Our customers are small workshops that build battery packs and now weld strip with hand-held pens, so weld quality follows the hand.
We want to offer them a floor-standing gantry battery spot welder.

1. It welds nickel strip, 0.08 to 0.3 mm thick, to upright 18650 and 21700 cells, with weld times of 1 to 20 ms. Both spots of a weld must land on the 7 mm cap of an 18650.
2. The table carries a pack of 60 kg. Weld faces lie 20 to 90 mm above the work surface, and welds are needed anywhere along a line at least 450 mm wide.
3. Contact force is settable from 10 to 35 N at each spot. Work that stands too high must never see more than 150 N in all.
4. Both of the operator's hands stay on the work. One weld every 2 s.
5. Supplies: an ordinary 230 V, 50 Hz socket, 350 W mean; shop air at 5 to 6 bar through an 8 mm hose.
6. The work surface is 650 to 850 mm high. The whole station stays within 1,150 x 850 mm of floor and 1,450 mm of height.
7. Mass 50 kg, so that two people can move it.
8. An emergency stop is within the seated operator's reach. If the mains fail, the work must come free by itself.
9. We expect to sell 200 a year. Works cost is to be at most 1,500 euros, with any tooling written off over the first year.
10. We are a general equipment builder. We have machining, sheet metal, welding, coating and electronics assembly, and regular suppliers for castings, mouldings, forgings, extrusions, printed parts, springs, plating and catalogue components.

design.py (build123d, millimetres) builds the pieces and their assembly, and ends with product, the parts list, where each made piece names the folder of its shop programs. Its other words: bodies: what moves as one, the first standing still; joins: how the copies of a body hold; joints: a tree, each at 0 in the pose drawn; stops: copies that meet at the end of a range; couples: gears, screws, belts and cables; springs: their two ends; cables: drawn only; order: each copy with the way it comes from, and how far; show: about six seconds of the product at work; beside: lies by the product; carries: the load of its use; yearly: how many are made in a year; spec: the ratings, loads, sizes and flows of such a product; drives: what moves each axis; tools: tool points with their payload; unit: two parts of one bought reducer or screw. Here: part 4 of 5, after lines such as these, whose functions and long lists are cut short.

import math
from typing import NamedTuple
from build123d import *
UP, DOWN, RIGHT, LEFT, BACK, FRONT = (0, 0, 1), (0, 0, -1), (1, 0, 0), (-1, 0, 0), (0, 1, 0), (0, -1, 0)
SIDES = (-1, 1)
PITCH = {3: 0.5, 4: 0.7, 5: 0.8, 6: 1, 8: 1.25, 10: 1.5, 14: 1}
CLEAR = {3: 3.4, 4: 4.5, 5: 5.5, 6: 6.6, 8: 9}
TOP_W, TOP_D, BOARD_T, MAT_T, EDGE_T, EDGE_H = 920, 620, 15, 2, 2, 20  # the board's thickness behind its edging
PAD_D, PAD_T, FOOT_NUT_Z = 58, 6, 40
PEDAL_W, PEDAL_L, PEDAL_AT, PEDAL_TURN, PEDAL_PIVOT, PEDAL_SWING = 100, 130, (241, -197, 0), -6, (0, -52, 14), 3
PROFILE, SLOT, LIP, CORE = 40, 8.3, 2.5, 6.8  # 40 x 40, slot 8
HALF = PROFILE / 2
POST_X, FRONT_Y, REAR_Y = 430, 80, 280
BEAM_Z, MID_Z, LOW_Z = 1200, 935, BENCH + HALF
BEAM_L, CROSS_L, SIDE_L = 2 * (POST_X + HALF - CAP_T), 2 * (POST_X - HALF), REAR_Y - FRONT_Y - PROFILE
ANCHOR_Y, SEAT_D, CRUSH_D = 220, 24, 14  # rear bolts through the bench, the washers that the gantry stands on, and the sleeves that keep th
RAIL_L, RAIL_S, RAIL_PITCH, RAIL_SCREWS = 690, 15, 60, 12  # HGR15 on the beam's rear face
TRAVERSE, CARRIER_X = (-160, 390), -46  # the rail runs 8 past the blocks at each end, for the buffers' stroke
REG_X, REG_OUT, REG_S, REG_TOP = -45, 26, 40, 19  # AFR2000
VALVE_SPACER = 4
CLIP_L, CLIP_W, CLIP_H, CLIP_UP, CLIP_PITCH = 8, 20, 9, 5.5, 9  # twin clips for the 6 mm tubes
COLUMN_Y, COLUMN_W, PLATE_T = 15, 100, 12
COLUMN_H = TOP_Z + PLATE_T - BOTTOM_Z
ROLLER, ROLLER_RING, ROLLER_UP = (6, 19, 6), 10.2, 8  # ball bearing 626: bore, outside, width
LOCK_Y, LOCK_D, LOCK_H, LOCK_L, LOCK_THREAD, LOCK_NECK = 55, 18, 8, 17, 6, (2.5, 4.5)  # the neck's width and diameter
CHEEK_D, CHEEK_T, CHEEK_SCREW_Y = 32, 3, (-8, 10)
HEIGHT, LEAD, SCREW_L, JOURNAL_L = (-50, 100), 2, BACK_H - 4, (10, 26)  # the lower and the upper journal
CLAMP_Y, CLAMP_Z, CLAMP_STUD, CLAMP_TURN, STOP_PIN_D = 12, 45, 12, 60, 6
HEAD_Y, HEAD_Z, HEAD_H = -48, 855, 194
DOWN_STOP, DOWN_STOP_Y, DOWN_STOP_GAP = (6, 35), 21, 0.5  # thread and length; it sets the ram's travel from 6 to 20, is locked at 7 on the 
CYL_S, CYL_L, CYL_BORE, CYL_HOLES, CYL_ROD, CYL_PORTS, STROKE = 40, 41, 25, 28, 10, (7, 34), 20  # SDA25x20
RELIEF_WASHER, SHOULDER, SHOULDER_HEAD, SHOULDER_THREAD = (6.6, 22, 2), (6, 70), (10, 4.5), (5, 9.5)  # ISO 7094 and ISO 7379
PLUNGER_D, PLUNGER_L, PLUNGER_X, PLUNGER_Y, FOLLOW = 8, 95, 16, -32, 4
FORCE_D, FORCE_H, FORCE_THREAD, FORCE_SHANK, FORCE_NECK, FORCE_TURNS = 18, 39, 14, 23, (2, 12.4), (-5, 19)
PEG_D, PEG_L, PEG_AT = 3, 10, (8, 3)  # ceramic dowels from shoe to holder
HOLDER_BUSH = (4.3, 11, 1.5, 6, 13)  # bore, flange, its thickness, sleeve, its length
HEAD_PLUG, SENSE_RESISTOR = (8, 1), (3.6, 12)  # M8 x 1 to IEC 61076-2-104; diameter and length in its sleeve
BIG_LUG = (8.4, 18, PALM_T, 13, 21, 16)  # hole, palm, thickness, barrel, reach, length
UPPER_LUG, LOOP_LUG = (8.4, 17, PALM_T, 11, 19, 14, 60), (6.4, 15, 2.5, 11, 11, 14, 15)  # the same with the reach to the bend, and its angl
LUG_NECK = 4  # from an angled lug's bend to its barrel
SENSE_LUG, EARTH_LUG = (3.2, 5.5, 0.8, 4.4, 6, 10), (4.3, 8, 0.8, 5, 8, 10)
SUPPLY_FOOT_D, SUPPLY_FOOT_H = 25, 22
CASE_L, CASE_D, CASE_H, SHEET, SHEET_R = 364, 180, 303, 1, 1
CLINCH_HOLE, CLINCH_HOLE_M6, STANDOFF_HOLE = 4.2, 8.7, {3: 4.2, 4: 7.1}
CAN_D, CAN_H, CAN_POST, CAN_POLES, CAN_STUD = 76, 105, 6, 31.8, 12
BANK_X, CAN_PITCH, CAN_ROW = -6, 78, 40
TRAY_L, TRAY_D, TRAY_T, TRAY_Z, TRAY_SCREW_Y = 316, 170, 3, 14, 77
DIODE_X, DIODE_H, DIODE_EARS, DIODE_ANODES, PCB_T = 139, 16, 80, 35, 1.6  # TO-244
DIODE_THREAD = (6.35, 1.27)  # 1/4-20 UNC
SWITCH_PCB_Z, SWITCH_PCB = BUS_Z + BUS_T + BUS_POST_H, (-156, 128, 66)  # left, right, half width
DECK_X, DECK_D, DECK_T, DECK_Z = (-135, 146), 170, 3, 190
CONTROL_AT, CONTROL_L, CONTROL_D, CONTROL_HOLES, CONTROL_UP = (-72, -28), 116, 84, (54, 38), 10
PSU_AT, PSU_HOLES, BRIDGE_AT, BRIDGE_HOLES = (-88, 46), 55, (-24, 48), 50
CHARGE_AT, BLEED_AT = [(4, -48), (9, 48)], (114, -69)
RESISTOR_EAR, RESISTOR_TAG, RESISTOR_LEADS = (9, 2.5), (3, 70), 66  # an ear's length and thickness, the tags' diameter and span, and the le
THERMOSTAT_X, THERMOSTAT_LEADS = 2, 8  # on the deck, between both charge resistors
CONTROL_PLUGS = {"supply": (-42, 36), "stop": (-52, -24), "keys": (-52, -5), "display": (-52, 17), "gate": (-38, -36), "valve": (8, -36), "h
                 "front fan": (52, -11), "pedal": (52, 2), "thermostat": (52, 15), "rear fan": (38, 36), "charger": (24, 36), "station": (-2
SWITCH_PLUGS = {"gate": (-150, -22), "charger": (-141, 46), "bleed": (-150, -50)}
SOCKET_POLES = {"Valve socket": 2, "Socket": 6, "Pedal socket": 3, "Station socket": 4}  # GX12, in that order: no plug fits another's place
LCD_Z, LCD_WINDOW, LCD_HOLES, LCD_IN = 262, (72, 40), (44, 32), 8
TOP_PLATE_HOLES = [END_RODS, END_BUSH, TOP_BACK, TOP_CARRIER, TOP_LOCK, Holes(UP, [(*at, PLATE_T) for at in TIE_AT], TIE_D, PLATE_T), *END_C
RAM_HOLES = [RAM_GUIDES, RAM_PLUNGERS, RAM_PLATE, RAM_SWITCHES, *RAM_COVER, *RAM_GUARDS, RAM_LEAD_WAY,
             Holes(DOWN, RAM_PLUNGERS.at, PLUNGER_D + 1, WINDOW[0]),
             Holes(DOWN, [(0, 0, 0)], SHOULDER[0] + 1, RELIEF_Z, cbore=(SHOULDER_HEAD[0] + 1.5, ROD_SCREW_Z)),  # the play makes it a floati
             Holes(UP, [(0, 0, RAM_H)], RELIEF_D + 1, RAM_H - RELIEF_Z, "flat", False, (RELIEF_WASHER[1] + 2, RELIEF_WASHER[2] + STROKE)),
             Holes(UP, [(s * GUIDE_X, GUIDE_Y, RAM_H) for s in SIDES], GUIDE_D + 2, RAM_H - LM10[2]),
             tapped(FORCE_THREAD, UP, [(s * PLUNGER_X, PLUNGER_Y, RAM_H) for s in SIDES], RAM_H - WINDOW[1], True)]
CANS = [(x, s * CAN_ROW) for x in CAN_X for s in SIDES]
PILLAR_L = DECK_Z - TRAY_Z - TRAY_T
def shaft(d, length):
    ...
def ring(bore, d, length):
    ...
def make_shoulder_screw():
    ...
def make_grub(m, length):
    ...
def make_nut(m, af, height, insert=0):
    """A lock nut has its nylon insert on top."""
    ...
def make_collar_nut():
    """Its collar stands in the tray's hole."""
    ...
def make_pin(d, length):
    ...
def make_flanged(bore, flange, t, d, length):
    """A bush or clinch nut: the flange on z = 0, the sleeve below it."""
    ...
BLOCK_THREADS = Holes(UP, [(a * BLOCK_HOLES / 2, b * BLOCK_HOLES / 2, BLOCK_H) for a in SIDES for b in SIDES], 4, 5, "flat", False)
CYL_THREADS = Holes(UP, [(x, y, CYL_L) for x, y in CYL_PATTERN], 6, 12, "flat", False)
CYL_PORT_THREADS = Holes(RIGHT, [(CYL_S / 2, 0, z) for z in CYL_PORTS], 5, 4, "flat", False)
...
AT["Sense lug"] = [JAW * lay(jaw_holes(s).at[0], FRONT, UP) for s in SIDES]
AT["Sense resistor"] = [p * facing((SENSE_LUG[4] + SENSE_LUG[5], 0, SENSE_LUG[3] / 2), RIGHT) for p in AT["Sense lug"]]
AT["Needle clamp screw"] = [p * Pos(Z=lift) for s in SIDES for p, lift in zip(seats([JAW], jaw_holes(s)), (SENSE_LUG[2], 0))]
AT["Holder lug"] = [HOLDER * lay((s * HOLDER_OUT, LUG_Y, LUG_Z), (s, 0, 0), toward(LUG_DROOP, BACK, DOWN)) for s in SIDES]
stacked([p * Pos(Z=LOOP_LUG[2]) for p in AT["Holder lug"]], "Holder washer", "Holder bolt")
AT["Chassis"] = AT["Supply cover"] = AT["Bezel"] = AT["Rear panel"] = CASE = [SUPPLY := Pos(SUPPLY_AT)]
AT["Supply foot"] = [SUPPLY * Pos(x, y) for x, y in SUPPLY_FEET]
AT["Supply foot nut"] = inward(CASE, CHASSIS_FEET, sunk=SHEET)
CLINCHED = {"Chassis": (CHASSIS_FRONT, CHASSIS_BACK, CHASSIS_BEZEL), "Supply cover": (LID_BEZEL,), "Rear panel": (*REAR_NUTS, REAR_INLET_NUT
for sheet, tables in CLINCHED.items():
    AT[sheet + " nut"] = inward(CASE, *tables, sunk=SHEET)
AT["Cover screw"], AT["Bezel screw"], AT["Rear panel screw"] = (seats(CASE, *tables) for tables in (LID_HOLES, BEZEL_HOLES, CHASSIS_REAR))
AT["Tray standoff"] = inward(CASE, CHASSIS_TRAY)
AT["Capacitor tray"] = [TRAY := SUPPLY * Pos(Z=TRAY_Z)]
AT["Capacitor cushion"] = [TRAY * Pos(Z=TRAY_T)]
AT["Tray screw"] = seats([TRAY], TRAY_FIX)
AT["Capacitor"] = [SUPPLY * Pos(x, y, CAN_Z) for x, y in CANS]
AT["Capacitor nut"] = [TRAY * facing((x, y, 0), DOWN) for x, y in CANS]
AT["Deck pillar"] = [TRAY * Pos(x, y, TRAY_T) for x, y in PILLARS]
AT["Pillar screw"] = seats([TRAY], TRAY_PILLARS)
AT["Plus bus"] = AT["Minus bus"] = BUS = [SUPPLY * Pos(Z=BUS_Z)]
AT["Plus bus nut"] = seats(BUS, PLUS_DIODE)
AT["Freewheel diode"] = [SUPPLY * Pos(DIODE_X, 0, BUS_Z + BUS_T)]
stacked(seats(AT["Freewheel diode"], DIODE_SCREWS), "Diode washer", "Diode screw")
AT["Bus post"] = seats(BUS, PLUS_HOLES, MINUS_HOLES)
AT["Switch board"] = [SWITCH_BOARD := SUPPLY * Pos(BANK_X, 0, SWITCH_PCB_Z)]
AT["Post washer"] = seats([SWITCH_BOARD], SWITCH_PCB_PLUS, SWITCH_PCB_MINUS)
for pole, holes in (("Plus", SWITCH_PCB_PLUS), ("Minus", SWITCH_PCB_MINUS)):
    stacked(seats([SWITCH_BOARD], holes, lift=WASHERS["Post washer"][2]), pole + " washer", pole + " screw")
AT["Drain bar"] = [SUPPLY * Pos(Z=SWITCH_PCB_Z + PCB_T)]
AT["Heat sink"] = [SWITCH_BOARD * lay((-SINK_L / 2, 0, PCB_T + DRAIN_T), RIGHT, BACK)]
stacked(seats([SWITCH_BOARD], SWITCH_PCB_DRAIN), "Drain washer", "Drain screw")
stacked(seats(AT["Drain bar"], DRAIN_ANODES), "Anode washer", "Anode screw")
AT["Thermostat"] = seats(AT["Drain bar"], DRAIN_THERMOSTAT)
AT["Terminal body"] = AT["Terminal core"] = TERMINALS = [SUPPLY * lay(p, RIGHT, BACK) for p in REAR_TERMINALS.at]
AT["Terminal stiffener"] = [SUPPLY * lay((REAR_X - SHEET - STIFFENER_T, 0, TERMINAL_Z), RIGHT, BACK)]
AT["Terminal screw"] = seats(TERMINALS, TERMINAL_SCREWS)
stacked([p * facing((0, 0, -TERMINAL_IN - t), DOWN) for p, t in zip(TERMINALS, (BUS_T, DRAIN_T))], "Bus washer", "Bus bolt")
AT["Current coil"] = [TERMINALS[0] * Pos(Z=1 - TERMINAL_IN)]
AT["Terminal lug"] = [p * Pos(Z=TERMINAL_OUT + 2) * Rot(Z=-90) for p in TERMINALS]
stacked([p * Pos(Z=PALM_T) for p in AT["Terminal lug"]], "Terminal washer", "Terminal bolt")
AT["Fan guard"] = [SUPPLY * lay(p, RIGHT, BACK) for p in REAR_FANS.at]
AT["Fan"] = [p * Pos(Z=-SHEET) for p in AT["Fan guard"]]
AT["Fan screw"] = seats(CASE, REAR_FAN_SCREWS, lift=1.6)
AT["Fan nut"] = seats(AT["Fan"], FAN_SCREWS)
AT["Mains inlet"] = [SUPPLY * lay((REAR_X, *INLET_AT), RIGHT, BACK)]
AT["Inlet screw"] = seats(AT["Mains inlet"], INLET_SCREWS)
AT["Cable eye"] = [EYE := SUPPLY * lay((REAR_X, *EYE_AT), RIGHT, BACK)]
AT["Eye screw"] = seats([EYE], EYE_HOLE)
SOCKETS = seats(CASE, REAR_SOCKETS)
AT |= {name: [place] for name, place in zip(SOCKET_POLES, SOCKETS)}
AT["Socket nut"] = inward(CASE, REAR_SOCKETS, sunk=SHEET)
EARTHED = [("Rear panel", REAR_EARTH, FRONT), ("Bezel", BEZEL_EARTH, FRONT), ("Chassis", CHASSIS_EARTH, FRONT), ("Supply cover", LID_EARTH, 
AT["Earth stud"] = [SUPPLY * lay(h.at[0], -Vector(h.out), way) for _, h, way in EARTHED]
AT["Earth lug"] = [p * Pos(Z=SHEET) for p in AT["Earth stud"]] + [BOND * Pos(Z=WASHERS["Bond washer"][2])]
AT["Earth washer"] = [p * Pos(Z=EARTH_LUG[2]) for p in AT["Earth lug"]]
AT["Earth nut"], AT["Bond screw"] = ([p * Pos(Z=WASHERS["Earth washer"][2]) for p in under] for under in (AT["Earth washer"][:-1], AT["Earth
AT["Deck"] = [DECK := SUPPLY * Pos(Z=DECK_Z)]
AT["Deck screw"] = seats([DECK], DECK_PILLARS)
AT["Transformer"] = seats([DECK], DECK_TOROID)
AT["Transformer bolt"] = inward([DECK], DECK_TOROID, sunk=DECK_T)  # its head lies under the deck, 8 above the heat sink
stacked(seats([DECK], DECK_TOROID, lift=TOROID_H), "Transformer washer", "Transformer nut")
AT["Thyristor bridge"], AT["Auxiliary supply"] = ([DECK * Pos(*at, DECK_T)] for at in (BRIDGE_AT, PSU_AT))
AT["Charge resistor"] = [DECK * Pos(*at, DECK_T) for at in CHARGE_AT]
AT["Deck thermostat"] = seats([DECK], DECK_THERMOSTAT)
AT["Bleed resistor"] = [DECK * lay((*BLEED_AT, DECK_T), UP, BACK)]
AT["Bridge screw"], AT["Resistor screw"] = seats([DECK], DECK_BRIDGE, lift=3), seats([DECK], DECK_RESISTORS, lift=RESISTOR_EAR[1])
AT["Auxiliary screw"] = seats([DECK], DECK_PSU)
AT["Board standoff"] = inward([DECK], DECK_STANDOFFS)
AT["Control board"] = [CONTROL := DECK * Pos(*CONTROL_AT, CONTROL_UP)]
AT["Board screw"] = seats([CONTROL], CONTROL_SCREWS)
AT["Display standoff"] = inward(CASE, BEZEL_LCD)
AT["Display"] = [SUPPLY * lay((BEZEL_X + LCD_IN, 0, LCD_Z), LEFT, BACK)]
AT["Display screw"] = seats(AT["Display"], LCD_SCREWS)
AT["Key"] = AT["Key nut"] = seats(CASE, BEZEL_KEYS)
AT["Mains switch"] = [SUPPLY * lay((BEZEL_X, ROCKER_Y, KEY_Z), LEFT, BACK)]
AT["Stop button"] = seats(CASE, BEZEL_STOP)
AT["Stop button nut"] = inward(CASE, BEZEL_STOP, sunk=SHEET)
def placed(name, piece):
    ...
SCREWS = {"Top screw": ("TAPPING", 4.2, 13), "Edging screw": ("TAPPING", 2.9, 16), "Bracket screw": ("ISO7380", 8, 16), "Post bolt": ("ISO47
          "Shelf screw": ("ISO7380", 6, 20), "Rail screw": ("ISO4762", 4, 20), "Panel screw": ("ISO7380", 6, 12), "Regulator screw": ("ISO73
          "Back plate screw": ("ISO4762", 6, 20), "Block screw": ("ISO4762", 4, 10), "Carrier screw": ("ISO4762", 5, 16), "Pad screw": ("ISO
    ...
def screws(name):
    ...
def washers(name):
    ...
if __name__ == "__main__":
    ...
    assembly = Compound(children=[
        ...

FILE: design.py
        *placed("Head plug", make_round_plug(HEAD_PLUG[0], 12, 22, 7)),  # Head plug
        *placed("Socket", make_socket("Socket")),  # Socket
        *placed("Valve socket", make_socket("Valve socket")),  # Valve socket
        *placed("Pedal socket", make_socket("Pedal socket")),  # Pedal socket
        *placed("Station socket", make_socket("Station socket")),  # Station socket
        *placed("Firing switch", make_photo_switch()),  # Firing switch
        *placed("Insulating bush", make_flanged(*HOLDER_BUSH)),  # Insulating bush
        *placed("Junction loop lug", make_angled_lug(*UPPER_LUG)),  # Junction loop lug
        *placed("Junction feed lug", make_lug(*BIG_LUG)),  # Junction feed lug
        *placed("Terminal lug", make_lug(*BIG_LUG)),  # Terminal lug
        *placed("Holder lug", make_angled_lug(*LOOP_LUG)),  # Holder lug
        *placed("Sense lug", make_lug(*SENSE_LUG)),  # Sense lug
        *placed("Sense resistor", shaft(*SENSE_RESISTOR)),  # Sense resistor
        *placed("Earth lug", make_lug(*EARTH_LUG)),  # Earth lug
        *placed("Current coil", ring(18.2, 28, 8)),  # Current coil
        *placed("Mains inlet", make_inlet()),  # Mains inlet
        *placed("Mains switch", make_rocker()),  # Mains switch
        *placed("Transformer", make_toroid()),  # Transformer

        *placed("Thyristor bridge", make_eared(34, 38, 22, BRIDGE_HOLES, 4)),  # Thyristor bridge
        *placed("Charge resistor", make_resistor()),  # Charge resistor
        *placed("Bleed resistor", make_resistor()),  # Bleed resistor
        *placed("Stop pin", make_pin(STOP_PIN_D, 16)),  # Stop pin
        *placed("Head dowel", make_pin(4, 12)),  # Head dowel
        *placed("Flag pin", make_pin(3, 16)),  # Flag pin
        *placed("Holder dowel", make_pin(PEG_D, PEG_L)),  # Holder dowel
        *placed("Column grub", make_grub(5, 6)),  # Column grub
        *placed("Ledge grub", make_grub(5, 6)),  # Ledge grub
        *placed("Down stop", make_grub(*DOWN_STOP)),  # Down stop
        *placed("Down stop nut", make_nut(DOWN_STOP[0], 10, 5.2)),  # Down stop nut
        *placed("Knob grub", make_grub(4, 8)),  # Knob grub
        *placed("Collar grub", make_grub(4, 6)),  # Collar grub
        *placed("Shoe grub", make_grub(4, 6)),  # Shoe grub
        *placed("Foot nut", make_nut(10, 16, 8.4)),  # Foot nut
        *placed("Weld nut", make_nut(10, 17, 8)),  # Weld nut
        *placed("Fan nut", make_nut(4, 7, 3.2, 1.8)),  # Fan nut
        *placed("Junction nut", make_nut(8, 13, 6.8, 2.4)),  # Junction nut
        *placed("Capacitor nut", make_collar_nut()),  # Capacitor nut
        *placed("Socket nut", make_nut(12, 15, 3)),  # Socket nut
        *placed("Earth nut", make_nut(4, 7, 3.2)),  # Earth nut
        *placed("Transformer nut", make_nut(6, 10, 5.2, 1.8)),  # Transformer nut
        *placed("Roller nut", make_nut(6, 10, 5.2, 1.8)),  # Roller nut
        *placed("Stop button nut", make_nut(22, 27, 6)),  # Stop button nut
        *washers("Gantry seat"),  # Gantry seat
        *washers("Anchor washer"),  # Anchor washer
        *washers("Junction washer"),  # Junction washer
        *washers("Shelf washer"),  # Shelf washer
        *washers("Supply washer"),  # Supply washer
        *washers("Roller washer"),  # Roller washer
        *washers("Transformer washer"),  # Transformer washer
        *washers("Thrust washer"),  # Thrust washer
        *washers("Bush washer"),  # Bush washer
        *washers("Relief washer"),  # Relief washer
        *washers("Post washer"),  # Post washer
        *washers("Keeper washer"),  # Keeper washer
        *washers("Ear washer"),  # Ear washer
        *washers("Terminal washer"),  # Terminal washer
        *washers("Bus washer"),  # Bus washer
        *washers("Holder washer"),  # Holder washer
        *washers("Diode washer"),  # Diode washer
        *washers("Anode washer"),  # Anode washer
        *washers("Plus washer"),  # Plus washer
        *washers("Minus washer"),  # Minus washer
        *washers("Drain washer"),  # Drain washer
        *washers("Earth washer"),  # Earth washer
        *washers("Bond washer"),  # Bond washer
        *placed("Valve spacer", ring(4.3, 10, VALVE_SPACER)),  # Valve spacer
        *placed("Roller spacer", ring(6.4, 10, ROLLER_UP)),  # Roller spacer
        *placed("Crush sleeve", ring(CLEAR[8], CRUSH_D, BOARD_T)),  # Crush sleeve
        *placed("Supply foot nut", make_flanged(6, 11, 4, CLINCH_HOLE_M6, 0.9)),  # Supply foot nut
        *placed("Plus bus nut", make_flanged(6, 11, 4, CLINCH_HOLE_M6, 0.9)),  # Plus bus nut
        *placed("Chassis nut", make_flanged(3, 6.3, 1.5, CLINCH_HOLE, 0.9)),  # Chassis nut
        *placed("Supply cover nut", make_flanged(3, 6.3, 1.5, CLINCH_HOLE, 0.9)),  # Supply cover nut
        *placed("Rear panel nut", make_flanged(3, 6.3, 1.5, CLINCH_HOLE, 0.9)),  # Rear panel nut
        *placed("Tray standoff", ring(4, STANDOFF_HOLE[4], TRAY_Z)),  # Tray standoff
        *placed("Board standoff", ring(3, STANDOFF_HOLE[3], CONTROL_UP)),  # Board standoff
        *placed("Display standoff", ring(3, STANDOFF_HOLE[3], LCD_IN)),  # Display standoff
        *placed("Earth stud", shaft(4, 12)),  # Earth stud
        *screws("Top screw"),  # Top screw
        *screws("Edging screw"),  # Edging screw
        *screws("Bracket screw"),  # Bracket screw
        *screws("Post bolt"),  # Post bolt
        *screws("Anchor bolt"),  # Anchor bolt
        *screws("Shelf screw"),  # Shelf screw
        *screws("Rail screw"),  # Rail screw
        *screws("Panel screw"),  # Panel screw
        *screws("Regulator screw"),  # Regulator screw
        *screws("Valve screw"),  # Valve screw
        *screws("Back plate screw"),  # Back plate screw
        *screws("Block screw"),  # Block screw
        *screws("Carrier screw"),  # Carrier screw
        *screws("Pad screw"),  # Pad screw
        *screws("Arm screw"),  # Arm screw
        *screws("Cheek screw"),  # Cheek screw
        *screws("Keeper screw"),  # Keeper screw
        *screws("Lead nut screw"),  # Lead nut screw
        *screws("Head screw"),  # Head screw
        *screws("Cylinder block screw"),  # Cylinder block screw
        *screws("Ledge screw"),  # Ledge screw
        *screws("Cylinder screw"),  # Cylinder screw
        *screws("Ear screw"),  # Ear screw
        *screws("Junction bolt"),  # Junction bolt
        *screws("Bush plate screw"),  # Bush plate screw
        *screws("Ram cover screw"),  # Ram cover screw
        *placed("Rod screw", make_shoulder_screw()),  # Rod screw
        *screws("Switch screw"),  # Switch screw
        *screws("Holder screw"),  # Holder screw
        *screws("Needle plate screw"),  # Needle plate screw
        *screws("Needle clamp screw"),  # Needle clamp screw
        *screws("Holder bolt"),  # Holder bolt
        *screws("Cover screw"),  # Cover screw
        *screws("Bezel screw"),  # Bezel screw
        *screws("Rear panel screw"),  # Rear panel screw
        *screws("Tray screw"),  # Tray screw
        *screws("Pillar screw"),  # Pillar screw
        *screws("Plus screw"),  # Plus screw
        *screws("Minus screw"),  # Minus screw
        *screws("Drain screw"),  # Drain screw
        *screws("Terminal screw"),  # Terminal screw
        *screws("Bus bolt"),  # Bus bolt
        *screws("Terminal bolt"),  # Terminal bolt
        *screws("Fan screw"),  # Fan screw
        *screws("Inlet screw"),  # Inlet screw
        *screws("Deck screw"),  # Deck screw
        *screws("Transformer bolt"),  # Transformer bolt
        *screws("Bridge screw"),  # Bridge screw
        *screws("Resistor screw"),  # Resistor screw
        *screws("Auxiliary screw"),  # Auxiliary screw
        *screws("Board screw"),  # Board screw
        *screws("Display screw"),  # Display screw
        *screws("Diode screw"),  # Diode screw
        *screws("Anode screw"),  # Anode screw
        *screws("Supply screw"),  # Supply screw
        *screws("Bond screw"),  # Bond screw
        *screws("Station screw"),  # Station screw
        *screws("End stop screw"),  # End stop screw
        *screws("Roller bolt"),  # Roller bolt
        *screws("Eye screw"),  # Eye screw
    ])


# ---------------------------------------------------------------- pieces
def every(*kinds):
    return [f"{kind}-{n + 1}" for kind in kinds for n in range(len(AT[kind]))]


def half(s, *kinds):
    """The copies on the left (-1) or on the right (1)."""
    return [name for kind in kinds for n, name in enumerate(every(kind)) if (2 * n < len(AT[kind])) == (s < 0)]


def thread(d, pitch, start, end, male=False):
    return {"male": male, "d": d, "pitch": pitch, "from": list(start), "to": list(end)}


def inner(*tables):
    """The threads in these holes."""
    pitches = PITCH | {9.7: 0.907, 13.2: 1.337}  # G1/8, G1/4
    return [thread(h.d, h.fine or pitches[h.d], p, Vector(p) - Vector(h.out) * h.depth) for h in tables for p in h.at]


def along_z(d, pitch, z0, z1, male=False):
    return [thread(d, pitch, (0, 0, z0), (0, 0, z1), male)]


def made(material, finish, *names):
    return {name: {"folder": name.lower().replace(" ", "_"), "material": material, "finish": finish} for name in names}


def bought(what, finish, material, grams, threads=()):
    return {"bought": what, "finish": finish, "material": material, "grams": grams, **({"threads": threads} if threads else {})}


GREY, GREEN, SILVER, WHITE, BLACK, ORANGE = "#a9adb5 paint", "#46c4b0 rubber", "#dddee6 anodised aluminium", "#eceef4 paint", "black plastic", "#e8591c plastic"
FOOT_UNIT, PEDAL_UNIT, SCREW_UNIT = "levelling foot M10 x 100, pad 58", "foot switch 250 V 10 A with return spring", "lead screw Tr8x2 with brass nut, ends turned"
REGULATOR_UNIT, GAUGE_UNIT, VALVE_UNIT = "filter regulator AFR2000, G1/4, 0.9 MPa", "pressure gauge 40 mm, 1 MPa, G1/8", "5/2 solenoid valve 4V210-08, 24 V 3 W"
CYLINDER_UNIT, TERMINAL_UNIT = "compact air cylinder SDA25x20, double acting, NBR seals", "feed-through terminal M8, 400 A"
STATION_UNIT = "stop station: latching mushroom button in a box with a gland, NC contact, 24 V 2 A"

PIECES = {
    **made("mild steel S235", GREY, "Leg", "Leg plug", "Long rail", "Left rail", "Right rail", "Side stretcher", "Low stretcher", "Rear stretcher", "Outrigger"),
    **made("plywood", WHITE, "Bench top", "Shelf"),
    **made("rubber NBR", GREEN, "Bench mat", "Shelf mat"),
    **made("ABS", "white plastic", "Long edging", "Short edging"),
    **made("aluminium 6063-T6", SILVER, "Front post", "Rear post", "Top beam", "Cross beam", "Side beam"),
    **made("aluminium 6063-T6", "aluminium", "Heat sink"),
    **made("aluminium 5052-H32", "black paint", "Air panel"),
    **made("aluminium 5052-H32", "black anodised aluminium", "Bush plate"),
    **made("aluminium 5052-H32", SILVER, "Regulator bracket", "Cheek", "Ram cover", "Ram guard"),
    **made("aluminium 5052-H32", "aluminium", "Capacitor tray", "Deck", "Terminal stiffener"),
    **made("aluminium 6061-T6", SILVER, "Top plate", "Bottom plate", "Back plate", "Carrier plate", "Cylinder block", "Roller arm", "End stop"),
    **made("aluminium 6061-T6", "aluminium", "Slider", "Head plate", "Head ledge", "Ram", "Deck pillar"),
    **made("aluminium 6061-T6", "black anodised aluminium", "Plunger shoe"),
    **made("acetal (POM)", BLACK, "Glide pad"),
    **made("foam", "black rubber", "Capacitor cushion"),
    **made("phenolic laminate", "#9a9ca4 plastic", "Junction ear"),
    **made("phenolic laminate", BLACK, "Insulator", "Clamp liner"),
    **made("hardened shaft steel", "chrome", "Column rod", "Stroke rod", "Plunger"),
    **made("brass C360", "chrome", "Height knob", "Traverse lock"),
    **made("brass C360", "brass", "Force knob", "Plunger collar", "Left holder", "Right holder", "Needle plate"),
    **made("brass C360", "blackened brass", "Needle clamp"),
    **made("spring steel", "steel", "Force spring", "Relief spring"),
    **made("copper", "copper", "Needle", "Junction block", "Plus bus", "Minus bus", "Bus post", "Drain bar"),
    **made("steel DC01", WHITE, "Chassis", "Supply cover", "Rear panel"),
    **made("steel DC01", "#1560d8 paint", "Bezel"),
    **made("FR4", "green plastic", "Switch board", "Control board"),
    **{name: {"bought": f"{standard} {'' if standard == 'TAPPING' else 'M'}{m}x{length}"} for name, (standard, m, length) in SCREWS.items() if standard != "UNC"},
    **{name: {"bought": what} for what, names in {
        "ISO2338 6x16": ["Stop pin"], "ISO2338 4x12": ["Head dowel"], "ISO2338 3x16": ["Flag pin"], "ISO4026 M5x6": ["Column grub", "Ledge grub"], "ISO4026 M4x8": ["Knob grub"],
        "ISO4026 M4x6": ["Collar grub", "Shoe grub"], "ISO4032 M10": ["Foot nut"], "ISO7040 M8": ["Junction nut"], "ISO7040 M6": ["Transformer nut", "Roller nut"], "ISO10511 M4": ["Fan nut"], "ISO4032 M4": ["Earth nut"],
        "ISO4026 M6x35": ["Down stop"], "ISO4032 M6": ["Down stop nut"], "CLINCH M6": ["Supply foot nut", "Plus bus nut"], "STUD M4x12": ["Earth stud"],
        "CLINCH M3": ["Chassis nut", "Supply cover nut", "Rear panel nut"], "STANDOFF M4x14": ["Tray standoff"], "STANDOFF M3x10": ["Board standoff"], "STANDOFF M3x8": ["Display standoff"],
        "BEARING 626": ["Roller", "Roller ring"], "FOOT 12x8": ["Plate stop"], "SWITCH rocker": ["Mains switch"]}.items() for name in names},
    **{name: {"bought": f"ISO7089 M{m}"} for name, m in PLAIN_WASHERS.items()},
    **{name: bought(f"conical spring washer DIN 6796 M{m}", "zinc steel", "spring steel", {4: 0.4, 5: 0.7, 6: 1.4, 8: 3.1}[m]) for name, m in SPRING_WASHERS.items()},
    "Gantry seat": bought("large washer ISO 7093 M8", "zinc steel", "steel", 6),
    "Crush sleeve": bought("spacer sleeve 9 x 14 x 15", "zinc steel", "steel", 11),
    "Roller spacer": bought("spacer sleeve 6.4 x 10 x 8", "zinc steel", "steel", 3),
    "Relief washer": bought("extra large washer ISO 7094 M6", "zinc steel", "steel", 5.5),
    "Rod screw": bought("shoulder screw ISO 7379 6 x 70, M5", "blackened steel", "steel", 19, along_z(SHOULDER_THREAD[0], PITCH[5], -SHOULDER[1], -SHOULDER[1] - SHOULDER_THREAD[1], True)),
    "Anode screw": bought("socket cap screw 1/4-20 UNC x 5/8", "zinc steel", "steel", 6, along_z(*DIODE_THREAD, 0, -SCREWS["Anode screw"][2], True)),
    "Bond washer": bought("serrated contact washer M4, 14 across", "zinc steel", "spring steel", 1),
    "Valve spacer": bought("spacer sleeve 4.3 x 10 x 4", "aluminium", "aluminium", 0.7),
    "Weld nut": bought("hexagon weld nut DIN 929 M10", "steel", "mild steel S235", 10, along_z(10, PITCH[10], 0, 8)),
    "Supply foot": bought("rubber bobbin 25 x 22, M6 stud and thread", "black rubber", "rubber", 26, along_z(6, 1, 0, 10, True) + along_z(6, 1, -SUPPLY_FOOT_H, 10 - SUPPLY_FOOT_H)),
    **{f"T-nut M{m}": bought(f"T-nut M{m} with sprung ball, slot 8", "zinc steel", "steel", 9, along_z(m, PITCH[m], -0.7, -LIP - 5)) for m in T_NUTS},
    "Levelling foot": bought(FOOT_UNIT, "chrome", "steel", 130, along_z(10, 1.5, FOOT_NUT_Z, 130, True)),
    "Foot pad": bought(FOOT_UNIT, ORANGE, "rubber", 18),
    "Work plate": bought("toughened glass 790 x 486 x 5, edges ground", "clear", "glass", 4800),
    "Pedal base": bought(PEDAL_UNIT, "#33363b plastic", "steel", 170),
    "Pedal treadle": bought(PEDAL_UNIT, "#a4a8b4 plastic", "ABS", 50),
    **dict.fromkeys(["Corner bracket", "Cross bracket"], bought("die-cast corner bracket for 40 x 40 profile, with break-off keys", "#8d9097 paint", "aluminium A380", 39)),
    "End cap": bought("end cap for 40 x 40 profile", "grey plastic", "PA6", 4),
    "Rail": bought("profile rail HGR15 x 690", "steel", "steel", 1000),
    "Rail block": bought("sealed ball block HGH15CA", "steel", "steel", 180, inner(BLOCK_THREADS)),
    "Buffer": bought("rubber buffer 20 x 15, M6 stud", "black rubber", "rubber", 11, along_z(6, 1, 0, -10, True)),
    "Regulator": bought(REGULATOR_UNIT, BLACK, "aluminium A380", 170, inner(*REG_PORTS, REG_GAUGE) + along_z(30, 1.5, REG_TOP, REG_TOP + 12, True)),
    "Filter collar": bought(REGULATOR_UNIT, "aluminium", "aluminium A380", 15),
    "Filter bowl": bought(REGULATOR_UNIT, "#55585e plastic", "PC", 12),
    "Panel nut": bought("ring nut M30 x 1.5", "#e0403a plastic", "PA6", 7, along_z(30, 1.5, 0, 9)),
    "Gauge": bought(GAUGE_UNIT, "steel", "steel", 45, along_z(9.7, 0.907, 0, -7, True)),
    "Gauge dial": bought(GAUGE_UNIT, "#dfe8fa plastic", "aluminium", 3),
    "Valve": bought(VALVE_UNIT, WHITE, "aluminium A380", 115, inner(VALVE_IN, VALVE_OUT, VALVE_VENTS)),
    "Valve coil": bought(VALVE_UNIT, BLACK, "PA6", 105),
    "Hose fitting": bought("push-in fitting G1/4, tube 8", "chrome", "brass", 16, along_z(13.2, 1.337, 0, -8, True)),
    "Tube fitting": bought("push-in fitting G1/4, tube 6", "chrome", "brass", 16, along_z(13.2, 1.337, 0, -8, True)),
    "Tube clip": bought("self-adhesive twin clip for 6 mm tube", "white plastic", "PA6", 1),
    "Cable eye": bought("cable guide ring, bore 24", BLACK, "PA6", 3),
    "Silencer": bought("exhaust silencer G1/8", "chrome", "brass", 14, along_z(9.7, 0.907, 0, -6, True)),
    "Throttle": bought("meter-out throttle elbow M5, tube 6", "#d8d4ec plastic", "brass", 9, along_z(5, 0.8, 0, -3.5, True)),
    "Cylinder body": bought(CYLINDER_UNIT, "aluminium", "aluminium", 125, inner(CYL_THREADS, CYL_PORT_THREADS)),
    "Cylinder rod": bought(CYLINDER_UNIT, "chrome", "steel", 30, along_z(5, 0.8, -ROD_OUT, 10 - ROD_OUT)),
    "Lead screw": bought(SCREW_UNIT, "blackened steel", "steel", 115, along_z(8, LEAD, 0, SCREW_L, True)),
    "Lead nut": bought(SCREW_UNIT, "brass", "brass", 9, along_z(8, LEAD, -3.5, 11.5)),
    "Journal bush": bought("flanged bronze bush 5 x 8 x 5", "brass", "sintered bronze", 1.7),
    "Clamp lever": bought("adjustable clamp lever M6 x 12", BLACK, "zinc", 35, along_z(6, 1, 0, -CLAMP_STUD, True)),
    "Column bushing": bought("sealed linear ball bushing LM12LUU", "steel", "steel", 80),
    "Stroke bushing": bought("sealed linear ball bushing LM10LUU", "steel", "steel", 62),
    "Plunger bushing": bought("sealed linear ball bushing LM8UU", "steel", "steel", 16),
    "Firing switch": bought("slot photo switch 24 V 15 mA", BLACK, "PC", 3),
    "Insulating bush": bought("glass-epoxy (G10) shoulder bush M4 x 13", "#b9c9a0 plastic", "FR4", 0.5),
    "Holder dowel": bought("zirconia dowel pin 3 x 10", "white plastic", "ceramic", 0.4),
    "Head plug": bought("keyed M8x1 socket and plug, 6 poles, 30 V 1.5 A", "#33363b plastic", "brass", 12, along_z(*HEAD_PLUG, 0, -7, True)),
    **{name: bought(f"keyed GX12 socket and plug, {poles} poles, 125 V 3 A", "chrome", "zinc", 18, along_z(12, 1, 0, -8, True)) for name, poles in SOCKET_POLES.items()},
    "Socket nut": bought("panel nut M12 x 1", "chrome", "brass", 2, along_z(12, 1, 0, 3)),
    **dict.fromkeys(["Junction feed lug", "Terminal lug"], bought("sleeved copper tube lug 50 mm2, M8", BLACK, "copper", 22)),
    "Junction loop lug": bought("sleeved copper tube lug 35 mm2, M8, angled 60 degrees", BLACK, "copper", 16),
    "Holder lug": bought("sleeved copper tube lug 35 mm2, M6, angled 15 degrees", BLACK, "copper", 13),
    "Sense lug": bought("insulated ring terminal M3", "#1c2a8c plastic", "copper", 1),
    "Sense resistor": bought("flameproof resistor 1 kohm 1 W, sleeved", "#1c2a8c plastic", "ceramic", 0.5),
    "Earth washer": bought("toothed lock washer DIN 6798 A4.3", "zinc steel", "steel", 0.2),
    "Earth lug": bought("insulated ring terminal M4", "yellow plastic", "copper", 1),
    "Capacitor": bought("screw-terminal capacitor 150000 uF 35 V, 76 x 105", "#1d2f66 plastic", "aluminium", 560, inner(CAN_THREADS) + along_z(CAN_STUD, 1.75, 0, -16, True)),
    "Capacitor nut": bought("insulating nylon nut M12 with collar, for capacitor studs", "white plastic", "PA6", 3, along_z(CAN_STUD, 1.75, -TRAY_T, 8)),
    "Terminal body": bought(TERMINAL_UNIT, ORANGE, "PBT-GF30 V0", 42),
    "Terminal core": bought(TERMINAL_UNIT, "copper", "copper", 82, inner(*TERMINAL_THREADS)),
    "Current coil": bought("Rogowski coil 50 nH, 10 kA, bore 18", BLACK, "PA6", 8),
    "Thermostat": bought("thermostat 70 C, normally closed, M4 stud", "steel", "steel", 6, along_z(4, 0.7, 0, -5, True)),
    "Deck thermostat": bought("thermostat 85 C, normally closed, M4 stud", "steel", "steel", 6, along_z(4, 0.7, 0, -5, True)),
    "Transformer": bought("toroidal transformer 230 V to 22 V, 300 VA, potted centre, with thermal fuse", "#d8b44a plastic", "steel", 2500),
    "Thyristor bridge": bought("half-controlled thyristor bridge 40 A 400 V, isolated base", BLACK, "PBT-GF30 V0", 90),
    "Freewheel diode": bought("Schottky diode module TO-244, 400 A 100 V, common cathode", BLACK, "copper", 80, inner(DIODE_THREADS)),
    "Charge resistor": bought("aluminium-clad resistor 0.22 ohm 50 W", "brass", "aluminium", 28),
    "Bleed resistor": bought("aluminium-clad resistor 10 ohm 50 W", "brass", "aluminium", 28),
    "Auxiliary supply": bought("enclosed power supply 230 V to 24 V, 25 W", "aluminium", "aluminium", 140, inner(PSU_THREADS)),
    "Fan": bought("fan 60 x 25, 24 V 2 W", BLACK, "PBT-GF30 V0", 55),
    "Fan guard": bought("wire finger guard 60", "chrome", "steel", 9),
    "Mains inlet": bought("IEC C14 inlet with slow fuse, 250 V 3.15 A", BLACK, "PA6-GF30 V0", 15),
    "Display": bought("graphic LCD module 128 x 64, I2C, 5 V 0.3 W", "#274a9c plastic", "FR4", 70),
    "Key": bought("push button 7 mm, 30 V 0.5 A", BLACK, "PA6", 3, along_z(7, 0.75, -SHEET, 3, True)),
    "Key nut": bought("panel nut M7 x 0.75", "chrome", "brass", 0.6, along_z(7, 0.75, 0, 2)),

    "Stop button": bought("latching stop button 22 mm, two NC contacts, 250 V 6 A", "red plastic", "PA6", 45, along_z(22, 1, 0, -12, True)),
    "Stop button nut": bought("panel nut M22 x 1", BLACK, "PA6", 2, along_z(22, 1, 0, 6)),
    "Stop station": bought(STATION_UNIT, "yellow plastic", "PC", 85),
    "Station button": bought(STATION_UNIT, "red plastic", "PA6", 25),
}
for name in ("Bracket screw", "Junction bolt", "Regulator screw", "Bezel screw", "Plus screw", "Minus screw", "Bus bolt", "Ear screw"):
    PIECES[name]["finish"] = "zinc steel"
PIECES["Edging screw"]["finish"] = "blackened steel"
PIECES["Force knob"]["threads"] = along_z(FORCE_THREAD, PITCH[FORCE_THREAD], 0, FORCE_SHANK - FORCE_NECK[0], True)
PIECES["Ram"]["threads"] = inner(*[h for h in RAM_HOLES if h.kind == "tap"])
PIECES["Traverse lock"]["threads"] = along_z(LOCK_THREAD, PITCH[LOCK_THREAD], 2, LOCK_L - LOCK_NECK[0], True)
PIECES["Top plate"]["threads"] = inner(*[h for h in TOP_PLATE_HOLES if h.kind == "tap"])

# ---------------------------------------------------------------- bodies and joins
HANDS, ROLLERS = {"left": -1, "right": 1}, ("front roller", "rear roller")
BODIES = {
    "frame": [],
    "carriage": every("Rail block", "Carrier plate", "Block screw", "Carrier screw", "Top plate", "Bottom plate", "Back plate", "Back plate screw", "Glide pad", "Pad screw", "Cheek", "Cheek screw",
                      "Column rod", "Column grub", "Journal bush", "Roller arm", "Arm screw", "Roller spacer", "Roller ring", "Roller bolt", "Roller washer", "Roller nut"),
    **{name: [copy] for name, copy in zip(ROLLERS, every("Roller"))},
    "traverse lock": every("Traverse lock"),
    "height screw": every("Lead screw", "Thrust washer", "Height knob", "Knob grub"),
    "slider": every("Slider", "Column bushing", "Keeper washer", "Keeper screw", "Lead nut", "Lead nut screw", "Stop pin", "Head dowel", "Head screw", "Head plate", "Cylinder block", "Cylinder block screw", "Head ledge", "Ledge screw",
                    "Stroke rod", "Ledge grub", "Down stop", "Down stop nut", "Cylinder body", "Cylinder screw", "Throttle", "Head plug", "Junction ear", "Ear screw", "Junction loop lug", "Junction feed lug", "Junction block",
                    "Junction washer", "Junction bolt", "Ear washer", "Junction nut"),
    "height lock": every("Clamp lever"),
    "piston": every("Cylinder rod", "Rod screw", "Relief washer"),
    "ram": every("Ram", "Relief spring", "Stroke bushing", "Plunger bushing", "Bush plate", "Bush plate screw", "Ram cover", "Ram guard", "Ram cover screw", "Firing switch", "Switch screw", "Force spring"),
    **{f"{hand} knob": half(s, "Force knob") for hand, s in HANDS.items()},
    **{f"{hand} plunger": every(f"{hand.title()} holder") + every("Clamp liner") * (s < 0)
       + half(s, "Plunger", "Plunger collar", "Flag pin", "Collar grub", "Plunger shoe", "Shoe grub", "Insulator", "Insulating bush", "Bush washer", "Holder screw", "Holder dowel", "Needle plate", "Needle plate screw",
              "Needle clamp", "Needle", "Sense lug", "Sense resistor", "Needle clamp screw", "Holder lug", "Holder washer", "Holder bolt") for hand, s in HANDS.items()},
    "treadle": every("Pedal treadle"),
}


def joined(how, host, *kinds):
    return [[name, host, how] for name in every(*kinds)]


def paired(how, a, b):
    return [[p, q, how] for p, q in zip(every(a), every(b))]


BUS_POSTS = {"Plus bus-1": every("Bus post")[:len(CANS)], "Minus bus-1": every("Bus post")[len(CANS):]}
JOINS = [
    # MIG fillets all round each tube end
    *paired("weld", "Leg plug", "Leg"),
    *[[name, host, "weld"] for n in (1, 2) for name, host in ((f"Weld nut-{n}", f"Leg plug-{2 * n - 1}"), (f"Outrigger-{n}", f"Leg-{2 * n}"),
                                                              (f"Leg plug-{n + 4}", f"Outrigger-{n}"), (f"Weld nut-{n + 2}", f"Outrigger-{n}"))],
    *[[name, f"Leg-{leg}", "weld"] for names, legs in ((("Left rail-1", "Side stretcher-1"), (1, 2)), (("Right rail-1", "Side stretcher-2"), (3, 4))) for name in names for leg in legs],
    *[[name, f"Leg-{leg}", "weld"] for name, legs in (("Long rail-1", (1, 3)), ("Long rail-2", (2, 4)), ("Rear stretcher-1", (2, 4))) for leg in legs],
    *joined("weld", "Low stretcher-1", "Side stretcher"),
    *joined("glue", "Bench top-1", "Bench mat", "Long edging", "Short edging"), *joined("glue", "Shelf-1", "Shelf mat"),
    *joined("glue", "Bench mat-1", "Plate stop"), *joined("rests", "Bench mat-1", "Work plate"), *joined("press", "Top beam-1", "End cap"),
    *[[bush, plate, "press"] for bush, plate in zip(every("Journal bush"), ("Bottom plate-1", "Top plate-1", "Top plate-1"))],
    *joined("press", "Slider-1", "Stop pin"), *joined("press", "Head plate-1", "Head dowel"), *paired("press", "Flag pin", "Plunger collar"),
    *[[dowel, f"{hand.title()} holder-1", "glue"] for hand, s in HANDS.items() for dowel in half(s, "Holder dowel")],
    *joined("glue", "Needle clamp-1", "Clamp liner"), *paired("solder", "Sense resistor", "Sense lug"),
    *[[clip, host, "glue"] for clip, host in zip(every("Tube clip"), ("Top beam-1", "Supply cover-1", "Supply cover-1"))],
    *[[post, bus, "solder"] for bus, posts in BUS_POSTS.items() for post in posts],
    *joined("press", "Chassis-1", "Supply foot nut"), *joined("press", "Plus bus-1", "Plus bus nut"),
    *[join for sheet in CLINCHED for join in joined("press", sheet + "-1", sheet + " nut")],
    *joined("press", "Chassis-1", "Tray standoff"), *joined("press", "Deck-1", "Board standoff"), *joined("press", "Bezel-1", "Display standoff"),
    *[[stud, sheet + "-1", "press"] for stud, (sheet, _, _) in zip(every("Earth stud"), EARTHED)],
    *joined("glue", "Terminal body-1", "Current coil"), *joined("snap", "Bezel-1", "Mains switch"),
    *paired("clamp", "Needle", "Needle clamp"),
]


def point(place, at=(0, 0, 0)):
    return list((place * Pos(at)).position)


def axis_of(place, way=UP):
    return [round(v, 6) for v in (place * Pos(way)).position - place.position]


JOINTS = [
    {"name": "traverse", "type": "slide", "on": "frame", "moves": "carriage", "at": [0, FRONT_Y + HALF + RAIL_S / 2, BEAM_Z], "axis": RIGHT, "range": TRAVERSE, "after": {"traverse lock": 180},
     "holds_by": ["Traverse lock-1", "Top beam-1"]},
    *[{"name": name, "type": "hinge", "on": "carriage", "moves": name, "at": point(p), "axis": UP} for name, p in zip(ROLLERS, AT["Roller"])],
    {"name": "traverse lock", "type": "screw", "on": "carriage", "moves": "traverse lock", "at": point(AT["Traverse lock"][0]), "axis": UP, "pitch": PITCH[LOCK_THREAD], "range": [0, 360 * (PLATE_T + 1)], "comes_out": True},
    {"name": "height screw", "type": "hinge", "on": "carriage", "moves": "height screw", "at": point(AT["Lead screw"][0]), "axis": DOWN},
    {"name": "height", "type": "slide", "on": "carriage", "moves": "slider", "at": point(SLIDER), "axis": UP, "range": HEIGHT, "after": {"height lock": CLAMP_TURN},
     "holds_by": ["Clamp lever-1", "Cheek-2"]},
    {"name": "height lock", "type": "screw", "on": "slider", "moves": "height lock", "at": point(AT["Clamp lever"][0]), "axis": RIGHT, "pitch": PITCH[6], "range": [0, 360 * (CLAMP_STUD - CHEEK_T + 1)], "comes_out": True},
    {"name": "stroke", "type": "slide", "on": "slider", "moves": "piston", "at": point(RAM), "axis": DOWN, "range": [0, STROKE]},
    {"name": "relief", "type": "slide", "on": "piston", "moves": "ram", "at": point(RAM), "axis": UP, "range": [0, STROKE], "after": {"stroke": STROKE}},
    *[{"name": f"{hand} plunger", "type": "slide", "on": "ram", "moves": f"{hand} plunger", "at": point(p), "axis": UP, "range": [0, FOLLOW]} for hand, p in zip(HANDS, AT["Plunger"])],
    *[{"name": f"{hand} force", "type": "screw", "on": "ram", "moves": f"{hand} knob", "at": point(p), "axis": UP, "pitch": PITCH[FORCE_THREAD], "range": [360 * n for n in FORCE_TURNS], "comes_out": True}
      for hand, p in zip(HANDS, AT["Force knob"])],
    {"name": "pedal", "type": "hinge", "on": "frame", "moves": "treadle", "at": point(PEDAL, PEDAL_PIVOT), "axis": axis_of(PEDAL, LEFT), "range": [0, PEDAL_SWING], "holds_by": ["Pedal treadle-1", "Pedal base-1"]},
]
STOPS = [
    *[{"joint": "traverse", "at": end, "between": ["Carrier plate-1", f"Buffer-{n}"]} for n, end in enumerate(TRAVERSE, 1)],
    *[{"joint": "height", "at": end, "between": ["Stop pin-1", "Cheek-1"]} for end in HEIGHT],
    *[{"joint": "stroke", "at": end, "between": ["Cylinder rod-1", "Cylinder body-1"]} for end in (0, STROKE)],
    {"joint": "relief", "at": 0, "between": ["Rod screw-1", "Ram-1"]}, {"joint": "relief", "at": STROKE, "between": ["Relief washer-1", "Ram-1"]},
    *[stop for n, hand in enumerate(HANDS, 1) for stop in ({"joint": f"{hand} plunger", "at": 0, "between": [f"Plunger collar-{n}", "Ram-1"]},
                                                           {"joint": f"{hand} plunger", "at": FOLLOW, "between": [f"Plunger shoe-{n}", "Bush plate-1"]})],
    {"joint": "pedal", "at": PEDAL_SWING, "between": ["Pedal treadle-1", "Pedal base-1"]},
]


# ---------------------------------------------------------------- order of assembly
def put(names, way=None, travel=30):
    names = [names] if isinstance(names, str) else names
    return {"put": [copy for name in names for copy in (every(name) if name in AT else [name])], **({"from": way, "travel": travel} if way else {})}


def drive(*kinds, travel=None):
    """Each copy goes in along its own axis; those that point the same way share a step."""
    steps = {}
    for kind in kinds:
        for name, place in zip(every(kind), AT[kind]):
            steps.setdefault((kind, tuple(axis_of(place))), []).append(name)
    return [put(names, way, travel or SCREWS[kind][2] + 2) for (kind, way), names in steps.items()]


def sideways(kind, travel=20):
    return [put(half(s, kind), (s, 0, 0), travel) for s in SIDES]


def group(name, *steps):
    return {"group": name, "steps": list(steps)}


RAIL_NUTS = every("T-nut M4")[:RAIL_SCREWS]
END_STOP_NUTS = [copy for copy, (_, _, out) in zip(every("T-nut M6"), T_NUTS[6]) if out == BACK]


def loaded(name):
    """A profile with its T-nuts slid in from one end; those of the rail and its stops come later."""
    nuts = [copy for m, listed in T_NUTS.items() for copy, nut in zip(every(f"T-nut M{m}"), listed) if nut[0] == name and copy not in RAIL_NUTS + END_STOP_NUTS]
    return group(name + " loaded", put(name), put(nuts, RUNS[name.rpartition("-")[0]], BEAM_L))


def bracketed(n):
    """A bracket goes into its corner; each screw comes into the frame's opening from outside, then goes in along its axis."""
    corner, a, _, b, _ = BRACKETS[n]
    across = Vector(a).cross(Vector(b))
    outward = math.copysign(60, across.dot(Vector(corner) - Vector(0, (FRONT_Y + REAR_Y) / 2, (LOW_Z + MID_Z) / 2)))
    return [put(every("Corner bracket", "Cross bracket")[n], list((Vector(a) + Vector(b)).normalized()), 20),
            *[{"put": [f"Bracket screw-{2 * n + k}"], "path": [list(Vector(way) * 42), list(across * outward)]} for k, way in ((1, b), (2, a))]]


def framed(*stages):
    """Each profile is bracketed to those before it as soon as it is put."""
    steps, there = [], set()
    for kind, numbers, way in stages:
        new = {f"{kind}-{n}" for n in numbers}
        there |= new
        steps.append(put([f"@{name} loaded" for name in sorted(new)], way, 50))
        steps += [step for n, (_, _, a, _, b) in enumerate(BRACKETS) if {a, b} <= there and {a, b} & new for step in bracketed(n)]
    return steps


def earthed(n):
    out = EARTHED[n - 1][1].out
    return [put(f"Earth stud-{n}", out, 14), *[put(f"Earth {kind}-{n}", list(-Vector(out))) for kind in ("lug", "washer", "nut")]]


ORDER = [
    put("Leg-1"), put(["Left rail", "Side stretcher-1"], BACK), put("Leg-2", BACK), put(["Long rail", "Low stretcher", "Rear stretcher"], RIGHT),
    put(["Leg-3", "Leg-4"], RIGHT), put(["Right rail", "Side stretcher-2"], RIGHT, 40),
    put("Outrigger", BACK), put(["Leg plug-5", "Leg plug-6"], BACK), put(["Weld nut-3", "Weld nut-4"], DOWN),
    *[group(f"plug {n}", put(f"Leg plug-{2 * n - 1}"), put(f"Weld nut-{n}", UP)) for n in (1, 2)], put(["@plug 1", "@plug 2", "Leg plug-2", "Leg plug-4"], DOWN),
    *[group(f"foot {n}", put([f"Levelling foot-{n}", f"Foot pad-{n}"]), put(f"Foot nut-{n}", UP, 95)) for n in range(1, 5)],
    put([f"@foot {n}" for n in range(1, 5)], DOWN, 40),
    put("Bench top", UP), *drive("Top screw", travel=50), put("Bench mat", UP), *sideways("Short edging"), put("Long edging-1", FRONT), put("Long edging-2", BACK), *drive("Edging screw"),
    put(["Stop station", "Station button"], RIGHT), *drive("Station screw", travel=55),

    *[loaded(name) for name in every(*RUNS)],
    group("gantry", *framed(("Cross beam", [1], None), ("Rear post", [1, 2], BACK), ("Cross beam", [2], BACK), ("Side beam", [1, 2, 3, 4], FRONT),
                            ("Front post", [1, 2], FRONT), ("Cross beam", [3], UP), ("Top beam", [1], UP))),
    put("Crush sleeve", UP), put("Gantry seat", UP), put("@gantry", UP), put("Anchor washer", DOWN, 35), *drive("Post bolt", "Anchor bolt", travel=80),
    put("Shelf", BACK, 220), put("Shelf mat", UP), put("Shelf washer", UP), *drive("Shelf screw"),
    # the rail slides in with its nuts started on their screws
    group("rail", put("Rail"), *drive("Rail screw"), put(RAIL_NUTS, FRONT, 20)), put("@rail", RIGHT, BEAM_L), put("Rail block-2", LEFT, 320), put("Rail block-1", LEFT, 260),
    *[put(nut, (s, 0, 0), 200) for nut, s in zip(END_STOP_NUTS, SIDES)], *drive("End cap", travel=12),
    put("End stop", BACK), *drive("End stop screw"), *drive("Buffer", travel=14), put("Carrier plate", BACK), *drive("Block screw"),

    *[group(f"collar {n}", put(f"Plunger collar-{n}"), put(f"Flag pin-{n}", UP, 12)) for n in (1, 2)],
    *[group(f"sense lead {n}", put(f"Sense lug-{n}"), put(f"Sense resistor-{n}", UP)) for n in (1, 2)],
    *[group(f"{hand} holder", put(f"{hand.title()} holder"), put(half(s, "Holder dowel"), UP, 10)) for hand, s in HANDS.items()],
    group("left clamp", put("Needle clamp-1"), put("Clamp liner", RIGHT)),
    group("ram", put("Ram"), put("Firing switch", FRONT, 35), *drive("Switch screw"), put(["@collar 1", "@collar 2"], FRONT, 35), put(["Stroke bushing", "Plunger bushing"], DOWN, 60),
          put("Bush plate", DOWN), *drive("Bush plate screw"), put("Plunger", DOWN, 90), *drive("Collar grub", travel=10), put("Force spring", UP, 52), put("Force knob", UP, 22),
          put("Ram cover", FRONT, 90), *sideways("Ram guard"), *drive("Ram cover screw"), put("Plunger shoe", DOWN), *drive("Shoe grub", travel=10), put("Insulator", DOWN), put([f"@{hand} holder" for hand in HANDS], DOWN),
          put("Insulating bush", DOWN), put("Bush washer", DOWN), *drive("Holder screw"), put("Needle plate", FRONT), *drive("Needle plate screw"), put(["@left clamp", "Needle clamp-2"], FRONT),
          put("Needle", DOWN, 85), put(["@sense lead 1", "@sense lead 2"], FRONT), *drive("Needle clamp screw"), *sideways("Holder lug"), *sideways("Holder washer"), *drive("Holder bolt"),
          put("Relief spring", UP, 70), put("Relief washer", UP)),
    # each pair of rods lines up the plates that carry it before these are screwed on
    group("ledge", put("Head ledge"), put("Stroke rod", UP, 14), *drive("Ledge grub", travel=10), *drive("Down stop", "Down stop nut", travel=25)),
    group("head", put("Cylinder block"), put(["Cylinder body", "Cylinder rod"], DOWN), *drive("Cylinder screw"), *drive("Throttle", "Head plug", travel=10), put("@ram", DOWN), *drive("Rod screw", travel=130),
          put("@ledge", DOWN, HEAD_H + 10), put("Head plate", BACK), *drive("Cylinder block screw", "Ledge screw"),
          *sideways("Junction ear"), *drive("Ear screw"), put("Junction loop lug", FRONT), put("Junction feed lug", FRONT), put("Junction block", FRONT), put("Junction washer", FRONT),
          *drive("Junction bolt"), put("Ear washer", BACK), put("Junction nut", BACK), put("Head dowel", BACK, 10)),
    group("bottom plate", put("Bottom plate"), put("Journal bush-1", UP, 12), put("Column rod", UP, 14), *drive("Column grub", travel=8)),
    group("top plate", put("Top plate"), put("Journal bush-2", UP, 12), put("Journal bush-3", DOWN, 12)),
    group("back plate", put("Back plate"), put("Glide pad", BACK), *drive("Pad screw")),
    group("column", put("Slider"), put("Column bushing", UP, 60), put("Keeper washer", UP), *drive("Keeper screw"),
          put("Stop pin", LEFT, 12), put(["Lead screw", "Lead nut"], DOWN, 310), *drive("Lead nut screw"), put("Thrust washer", UP),
          put("@bottom plate", DOWN, COLUMN_H), put("@top plate", UP), put("@back plate", BACK, 110), *drive("Back plate screw"),
          *sideways("Cheek"), *drive("Cheek screw"), put("Clamp lever", RIGHT, 14), put("Height knob", UP), *drive("Knob grub", travel=10),
          put("@head", FRONT), *drive("Head screw", travel=60)),
    group("roller arm", put("Roller arm"), put("Roller spacer", UP), put(["Roller", "Roller ring"], UP), *drive("Roller bolt"), put("Roller washer", DOWN), put("Roller nut", DOWN)),
    put("@column", FRONT, 150), *drive("Carrier screw"), {"put": ["@roller arm"], "path": [[-20, 0, 0], [0, 0, -60]]}, *drive("Arm screw"), put("Traverse lock", UP, 18),

    group("air set", put("Air panel"), put("Regulator bracket", FRONT), *drive("Regulator screw"), put(["Regulator", "Filter collar", "Filter bowl"], DOWN, 50), put("Panel nut", UP, 50),
          put(["Gauge", "Gauge dial"], FRONT), put("Valve spacer", FRONT), put(["Valve", "Valve coil"], FRONT), *drive("Valve screw"), *drive("Hose fitting", "Tube fitting", "Silencer", travel=10)),
    put("@air set", FRONT), *drive("Panel screw"),

    group("tray", put("Capacitor tray"), put("Deck pillar", UP), *drive("Pillar screw"), put("Capacitor cushion", UP, PILLAR_L + 10)),
    group("switch", put("Heat sink"), put("Drain bar", DOWN), put("Switch board", DOWN), put("Drain washer", DOWN), *drive("Drain screw"), put("Thermostat", UP)),
    group("plus", put("Plus bus"), put(BUS_POSTS["Plus bus-1"], UP), put("Plus bus nut", DOWN), put("Freewheel diode", UP), put("Diode washer", UP), *drive("Diode screw")),
    group("minus", put("Minus bus"), put(BUS_POSTS["Minus bus-1"], UP)),
    group("rear panel", put("Rear panel"), *drive("Rear panel nut", travel=5), *earthed(1), *earthed(5), put("Terminal stiffener", LEFT),
          put(["Terminal body", "Terminal core"], RIGHT), *drive("Terminal screw"), put("Current coil", LEFT), put("Fan", LEFT), put("Fan guard", RIGHT), *drive("Fan screw"), put("Fan nut", LEFT),
          put("Mains inlet", RIGHT), *drive("Inlet screw"), put(list(SOCKET_POLES), RIGHT), put("Socket nut", LEFT), put("Cable eye", RIGHT), *drive("Eye screw")),
    # each can is turned to its poles' marks and screwed to the buses before its stud is held; the terminal screws stay slack until the bank stands in the chassis
    group("bank", put("@rear panel"), put("@switch", LEFT), put("@plus", DOWN, 70), put("Bus washer", LEFT), *drive("Bus bolt"), put("Anode washer", UP), *drive("Anode screw", travel=20),
          put("@minus", DOWN, 60), put("Capacitor", DOWN, 60), put("Post washer", UP), put(["Plus washer", "Minus washer"], UP), *drive("Plus screw", "Minus screw"),
          put("@tray", DOWN, PILLAR_L + 10), put("Capacitor nut", DOWN)),
    group("deck", put("Deck"), put("Board standoff", DOWN, 12), put("Deck thermostat", UP), put(["Transformer", "Thyristor bridge", "Charge resistor", "Bleed resistor", "Auxiliary supply"], UP),
          *drive("Transformer bolt", "Bridge screw", "Resistor screw", "Auxiliary screw"), put("Transformer washer", UP), put("Transformer nut", UP), put("Control board", UP), *drive("Board screw")),
    group("cover", put("Supply cover"), *drive("Supply cover nut", travel=5), *earthed(4)),
    group("bezel", put("Bezel"), *earthed(2), put("Display standoff", LEFT, 10), put("Display", RIGHT), *drive("Display screw"), put("Key", RIGHT), put("Key nut", LEFT),
          put(["Mains switch", "Stop button"], LEFT, 45), put("Stop button nut", RIGHT, 45)),
    group("supply", put("Chassis"), *drive("Chassis nut", travel=5), put("Tray standoff", DOWN, 20), put("Supply foot nut", UP), put("Supply foot", DOWN), *earthed(3),
          put("@bank", UP, 310), *drive("Tray screw", "Rear panel screw"),
          put("@deck", UP, 130), *drive("Deck screw"), put("@cover", UP, 310), *drive("Cover screw"),
          put("@bezel", LEFT, 50), *drive("Bezel screw"), put("Terminal lug", RIGHT), put("Terminal washer", RIGHT), *drive("Terminal bolt")),
    {"put": ["@supply"], "path": [[0, 0, 5], [0, 200, 0]]}, *[{"put": every(name), "path": [[0, 0, -70], [0, 200, 0]]} for name in ("Supply washer", "Supply screw")],
    put("Tube clip", FRONT, 12), put("Bond washer", BACK), put("Earth lug-6", BACK), put("Earth washer-6", BACK), *drive("Bond screw"), put("Plate stop", UP), put("Work plate", FRONT, 500), put(["Pedal base", "Pedal treadle"], FRONT, 100),
]

# ---------------------------------------------------------------- cables and tubes
def route(d, finish, *corners, widest=400):
    """A cable over corners (body, x, y, z), each rounded as widely as its neighbours allow."""
    points = [Vector(c[1:]) for c in corners]
    legs = [b - a for a, b in zip(points, points[1:])]
    ways = [leg.normalized() for leg in legs]
    bends = [0, *[math.tan(math.radians(a.get_angle(b)) / 2) for a, b in zip(ways, ways[1:])], 0]
    through = [(corners[0][0], points[0], ways[0])]
    for k in range(1, len(legs)):
        back = bends[k] and bends[k] * min(widest, legs[k - 1].length / (bends[k - 1] + bends[k]), legs[k].length / (bends[k] + bends[k + 1]))
        through += [(corners[k][0], points[k] - ways[k - 1] * back, ways[k - 1]), (corners[k][0], points[k] + ways[k] * back, ways[k])]
    through.append((corners[-1][0], points[-1], ways[-1]))
    kept = [t for t, after in zip(through, through[1:]) if (t[1] - after[1]).length > 1] + through[-1:]
    return {"d": d, "finish": finish, "through": [[body, [round(v, 2) for v in p], [round(v, 3) for v in way]] for body, p, way in kept]}


def on(body, *points):
    return [(body, *p) for p in points]


def out_of(body, place, start, run, way=UP):
    """A piece's outlet, and a corner that lies run further along way, both in the piece's own axes."""
    return on(body, point(place, start), point(place, Vector(start) + Vector(way) * run))


def from_lug(body, place, lug, run):
    return out_of(body, place, (lug[4] + lug[5], 0, lug[3] / 2), run, RIGHT)


def from_angled_lug(body, place, lug, run):
    _, _, t, barrel, reach, length, angle = lug
    return out_of(body, place * past_bend(t, reach, angle), (LUG_NECK + length, 0, barrel / 2), run, RIGHT)


def from_socket(n, run):
    return out_of("frame", SOCKETS[n], (0, 0, 32), run)


def wire(d, finish, *points):
    """A lead inside the supply, in the supply's own axes."""
    return route(d, finish, *on("frame", *[point(SUPPLY, p) for p in points]), widest=4 * d)


def clipped(n, clip, x):
    """On the line of the lower (0) or the upper (1) air tube through a clip."""
    return ("frame", *point(AT["Tube clip"][clip], (x, (n - 0.5) * CLIP_PITCH, CLIP_UP)))


def hank(y, up):
    """One turn at the hank's free end."""
    return [(140, y, 1033 + up), (168 - up, y, 1000 + up), (198 - up, y, 1036 + up), (140 - up, y - 6, 1044 + up)]


def plug(name, height):
    """Up from a keyed plug on the control board."""
    x, y = (a + b for a, b in zip(CONTROL_AT, CONTROL_PLUGS[name]))
    return (x, y, DECK_Z + CONTROL_UP + PCB_T), (x, y, height)


def from_resistor(n, end, way):
    """From the front (-1) or the rear (1) tag of a charge resistor."""
    x, y = CHARGE_AT[n]
    return [Vector(x, y + end * RESISTOR_LEADS / 2, TAG_Z) + Vector(way) * run for run in (RESISTOR_TAG[0] / 2, 21)]


def from_thermostat(end, height):
    """Up from the front (-1) or the rear (1) terminal of the deck's thermostat."""
    return [(THERMOSTAT_X, end * THERMOSTAT_LEADS / 2, z) for z in (DECK_TOP + 11, height)]


def from_board(name, height):
    """Up from a keyed plug on the switch board."""
    x, y = SWITCH_PLUGS[name]
    return (BANK_X + x, y, SWITCH_PCB_Z + PCB_T), (BANK_X + x, y, height)


SLEEVE, AIR, RED, BLUE, BROWN, EARTH = "black rubber", "#f2f2f2 plastic", "red plastic", "blue plastic", "brown plastic", "#9ac020 plastic"
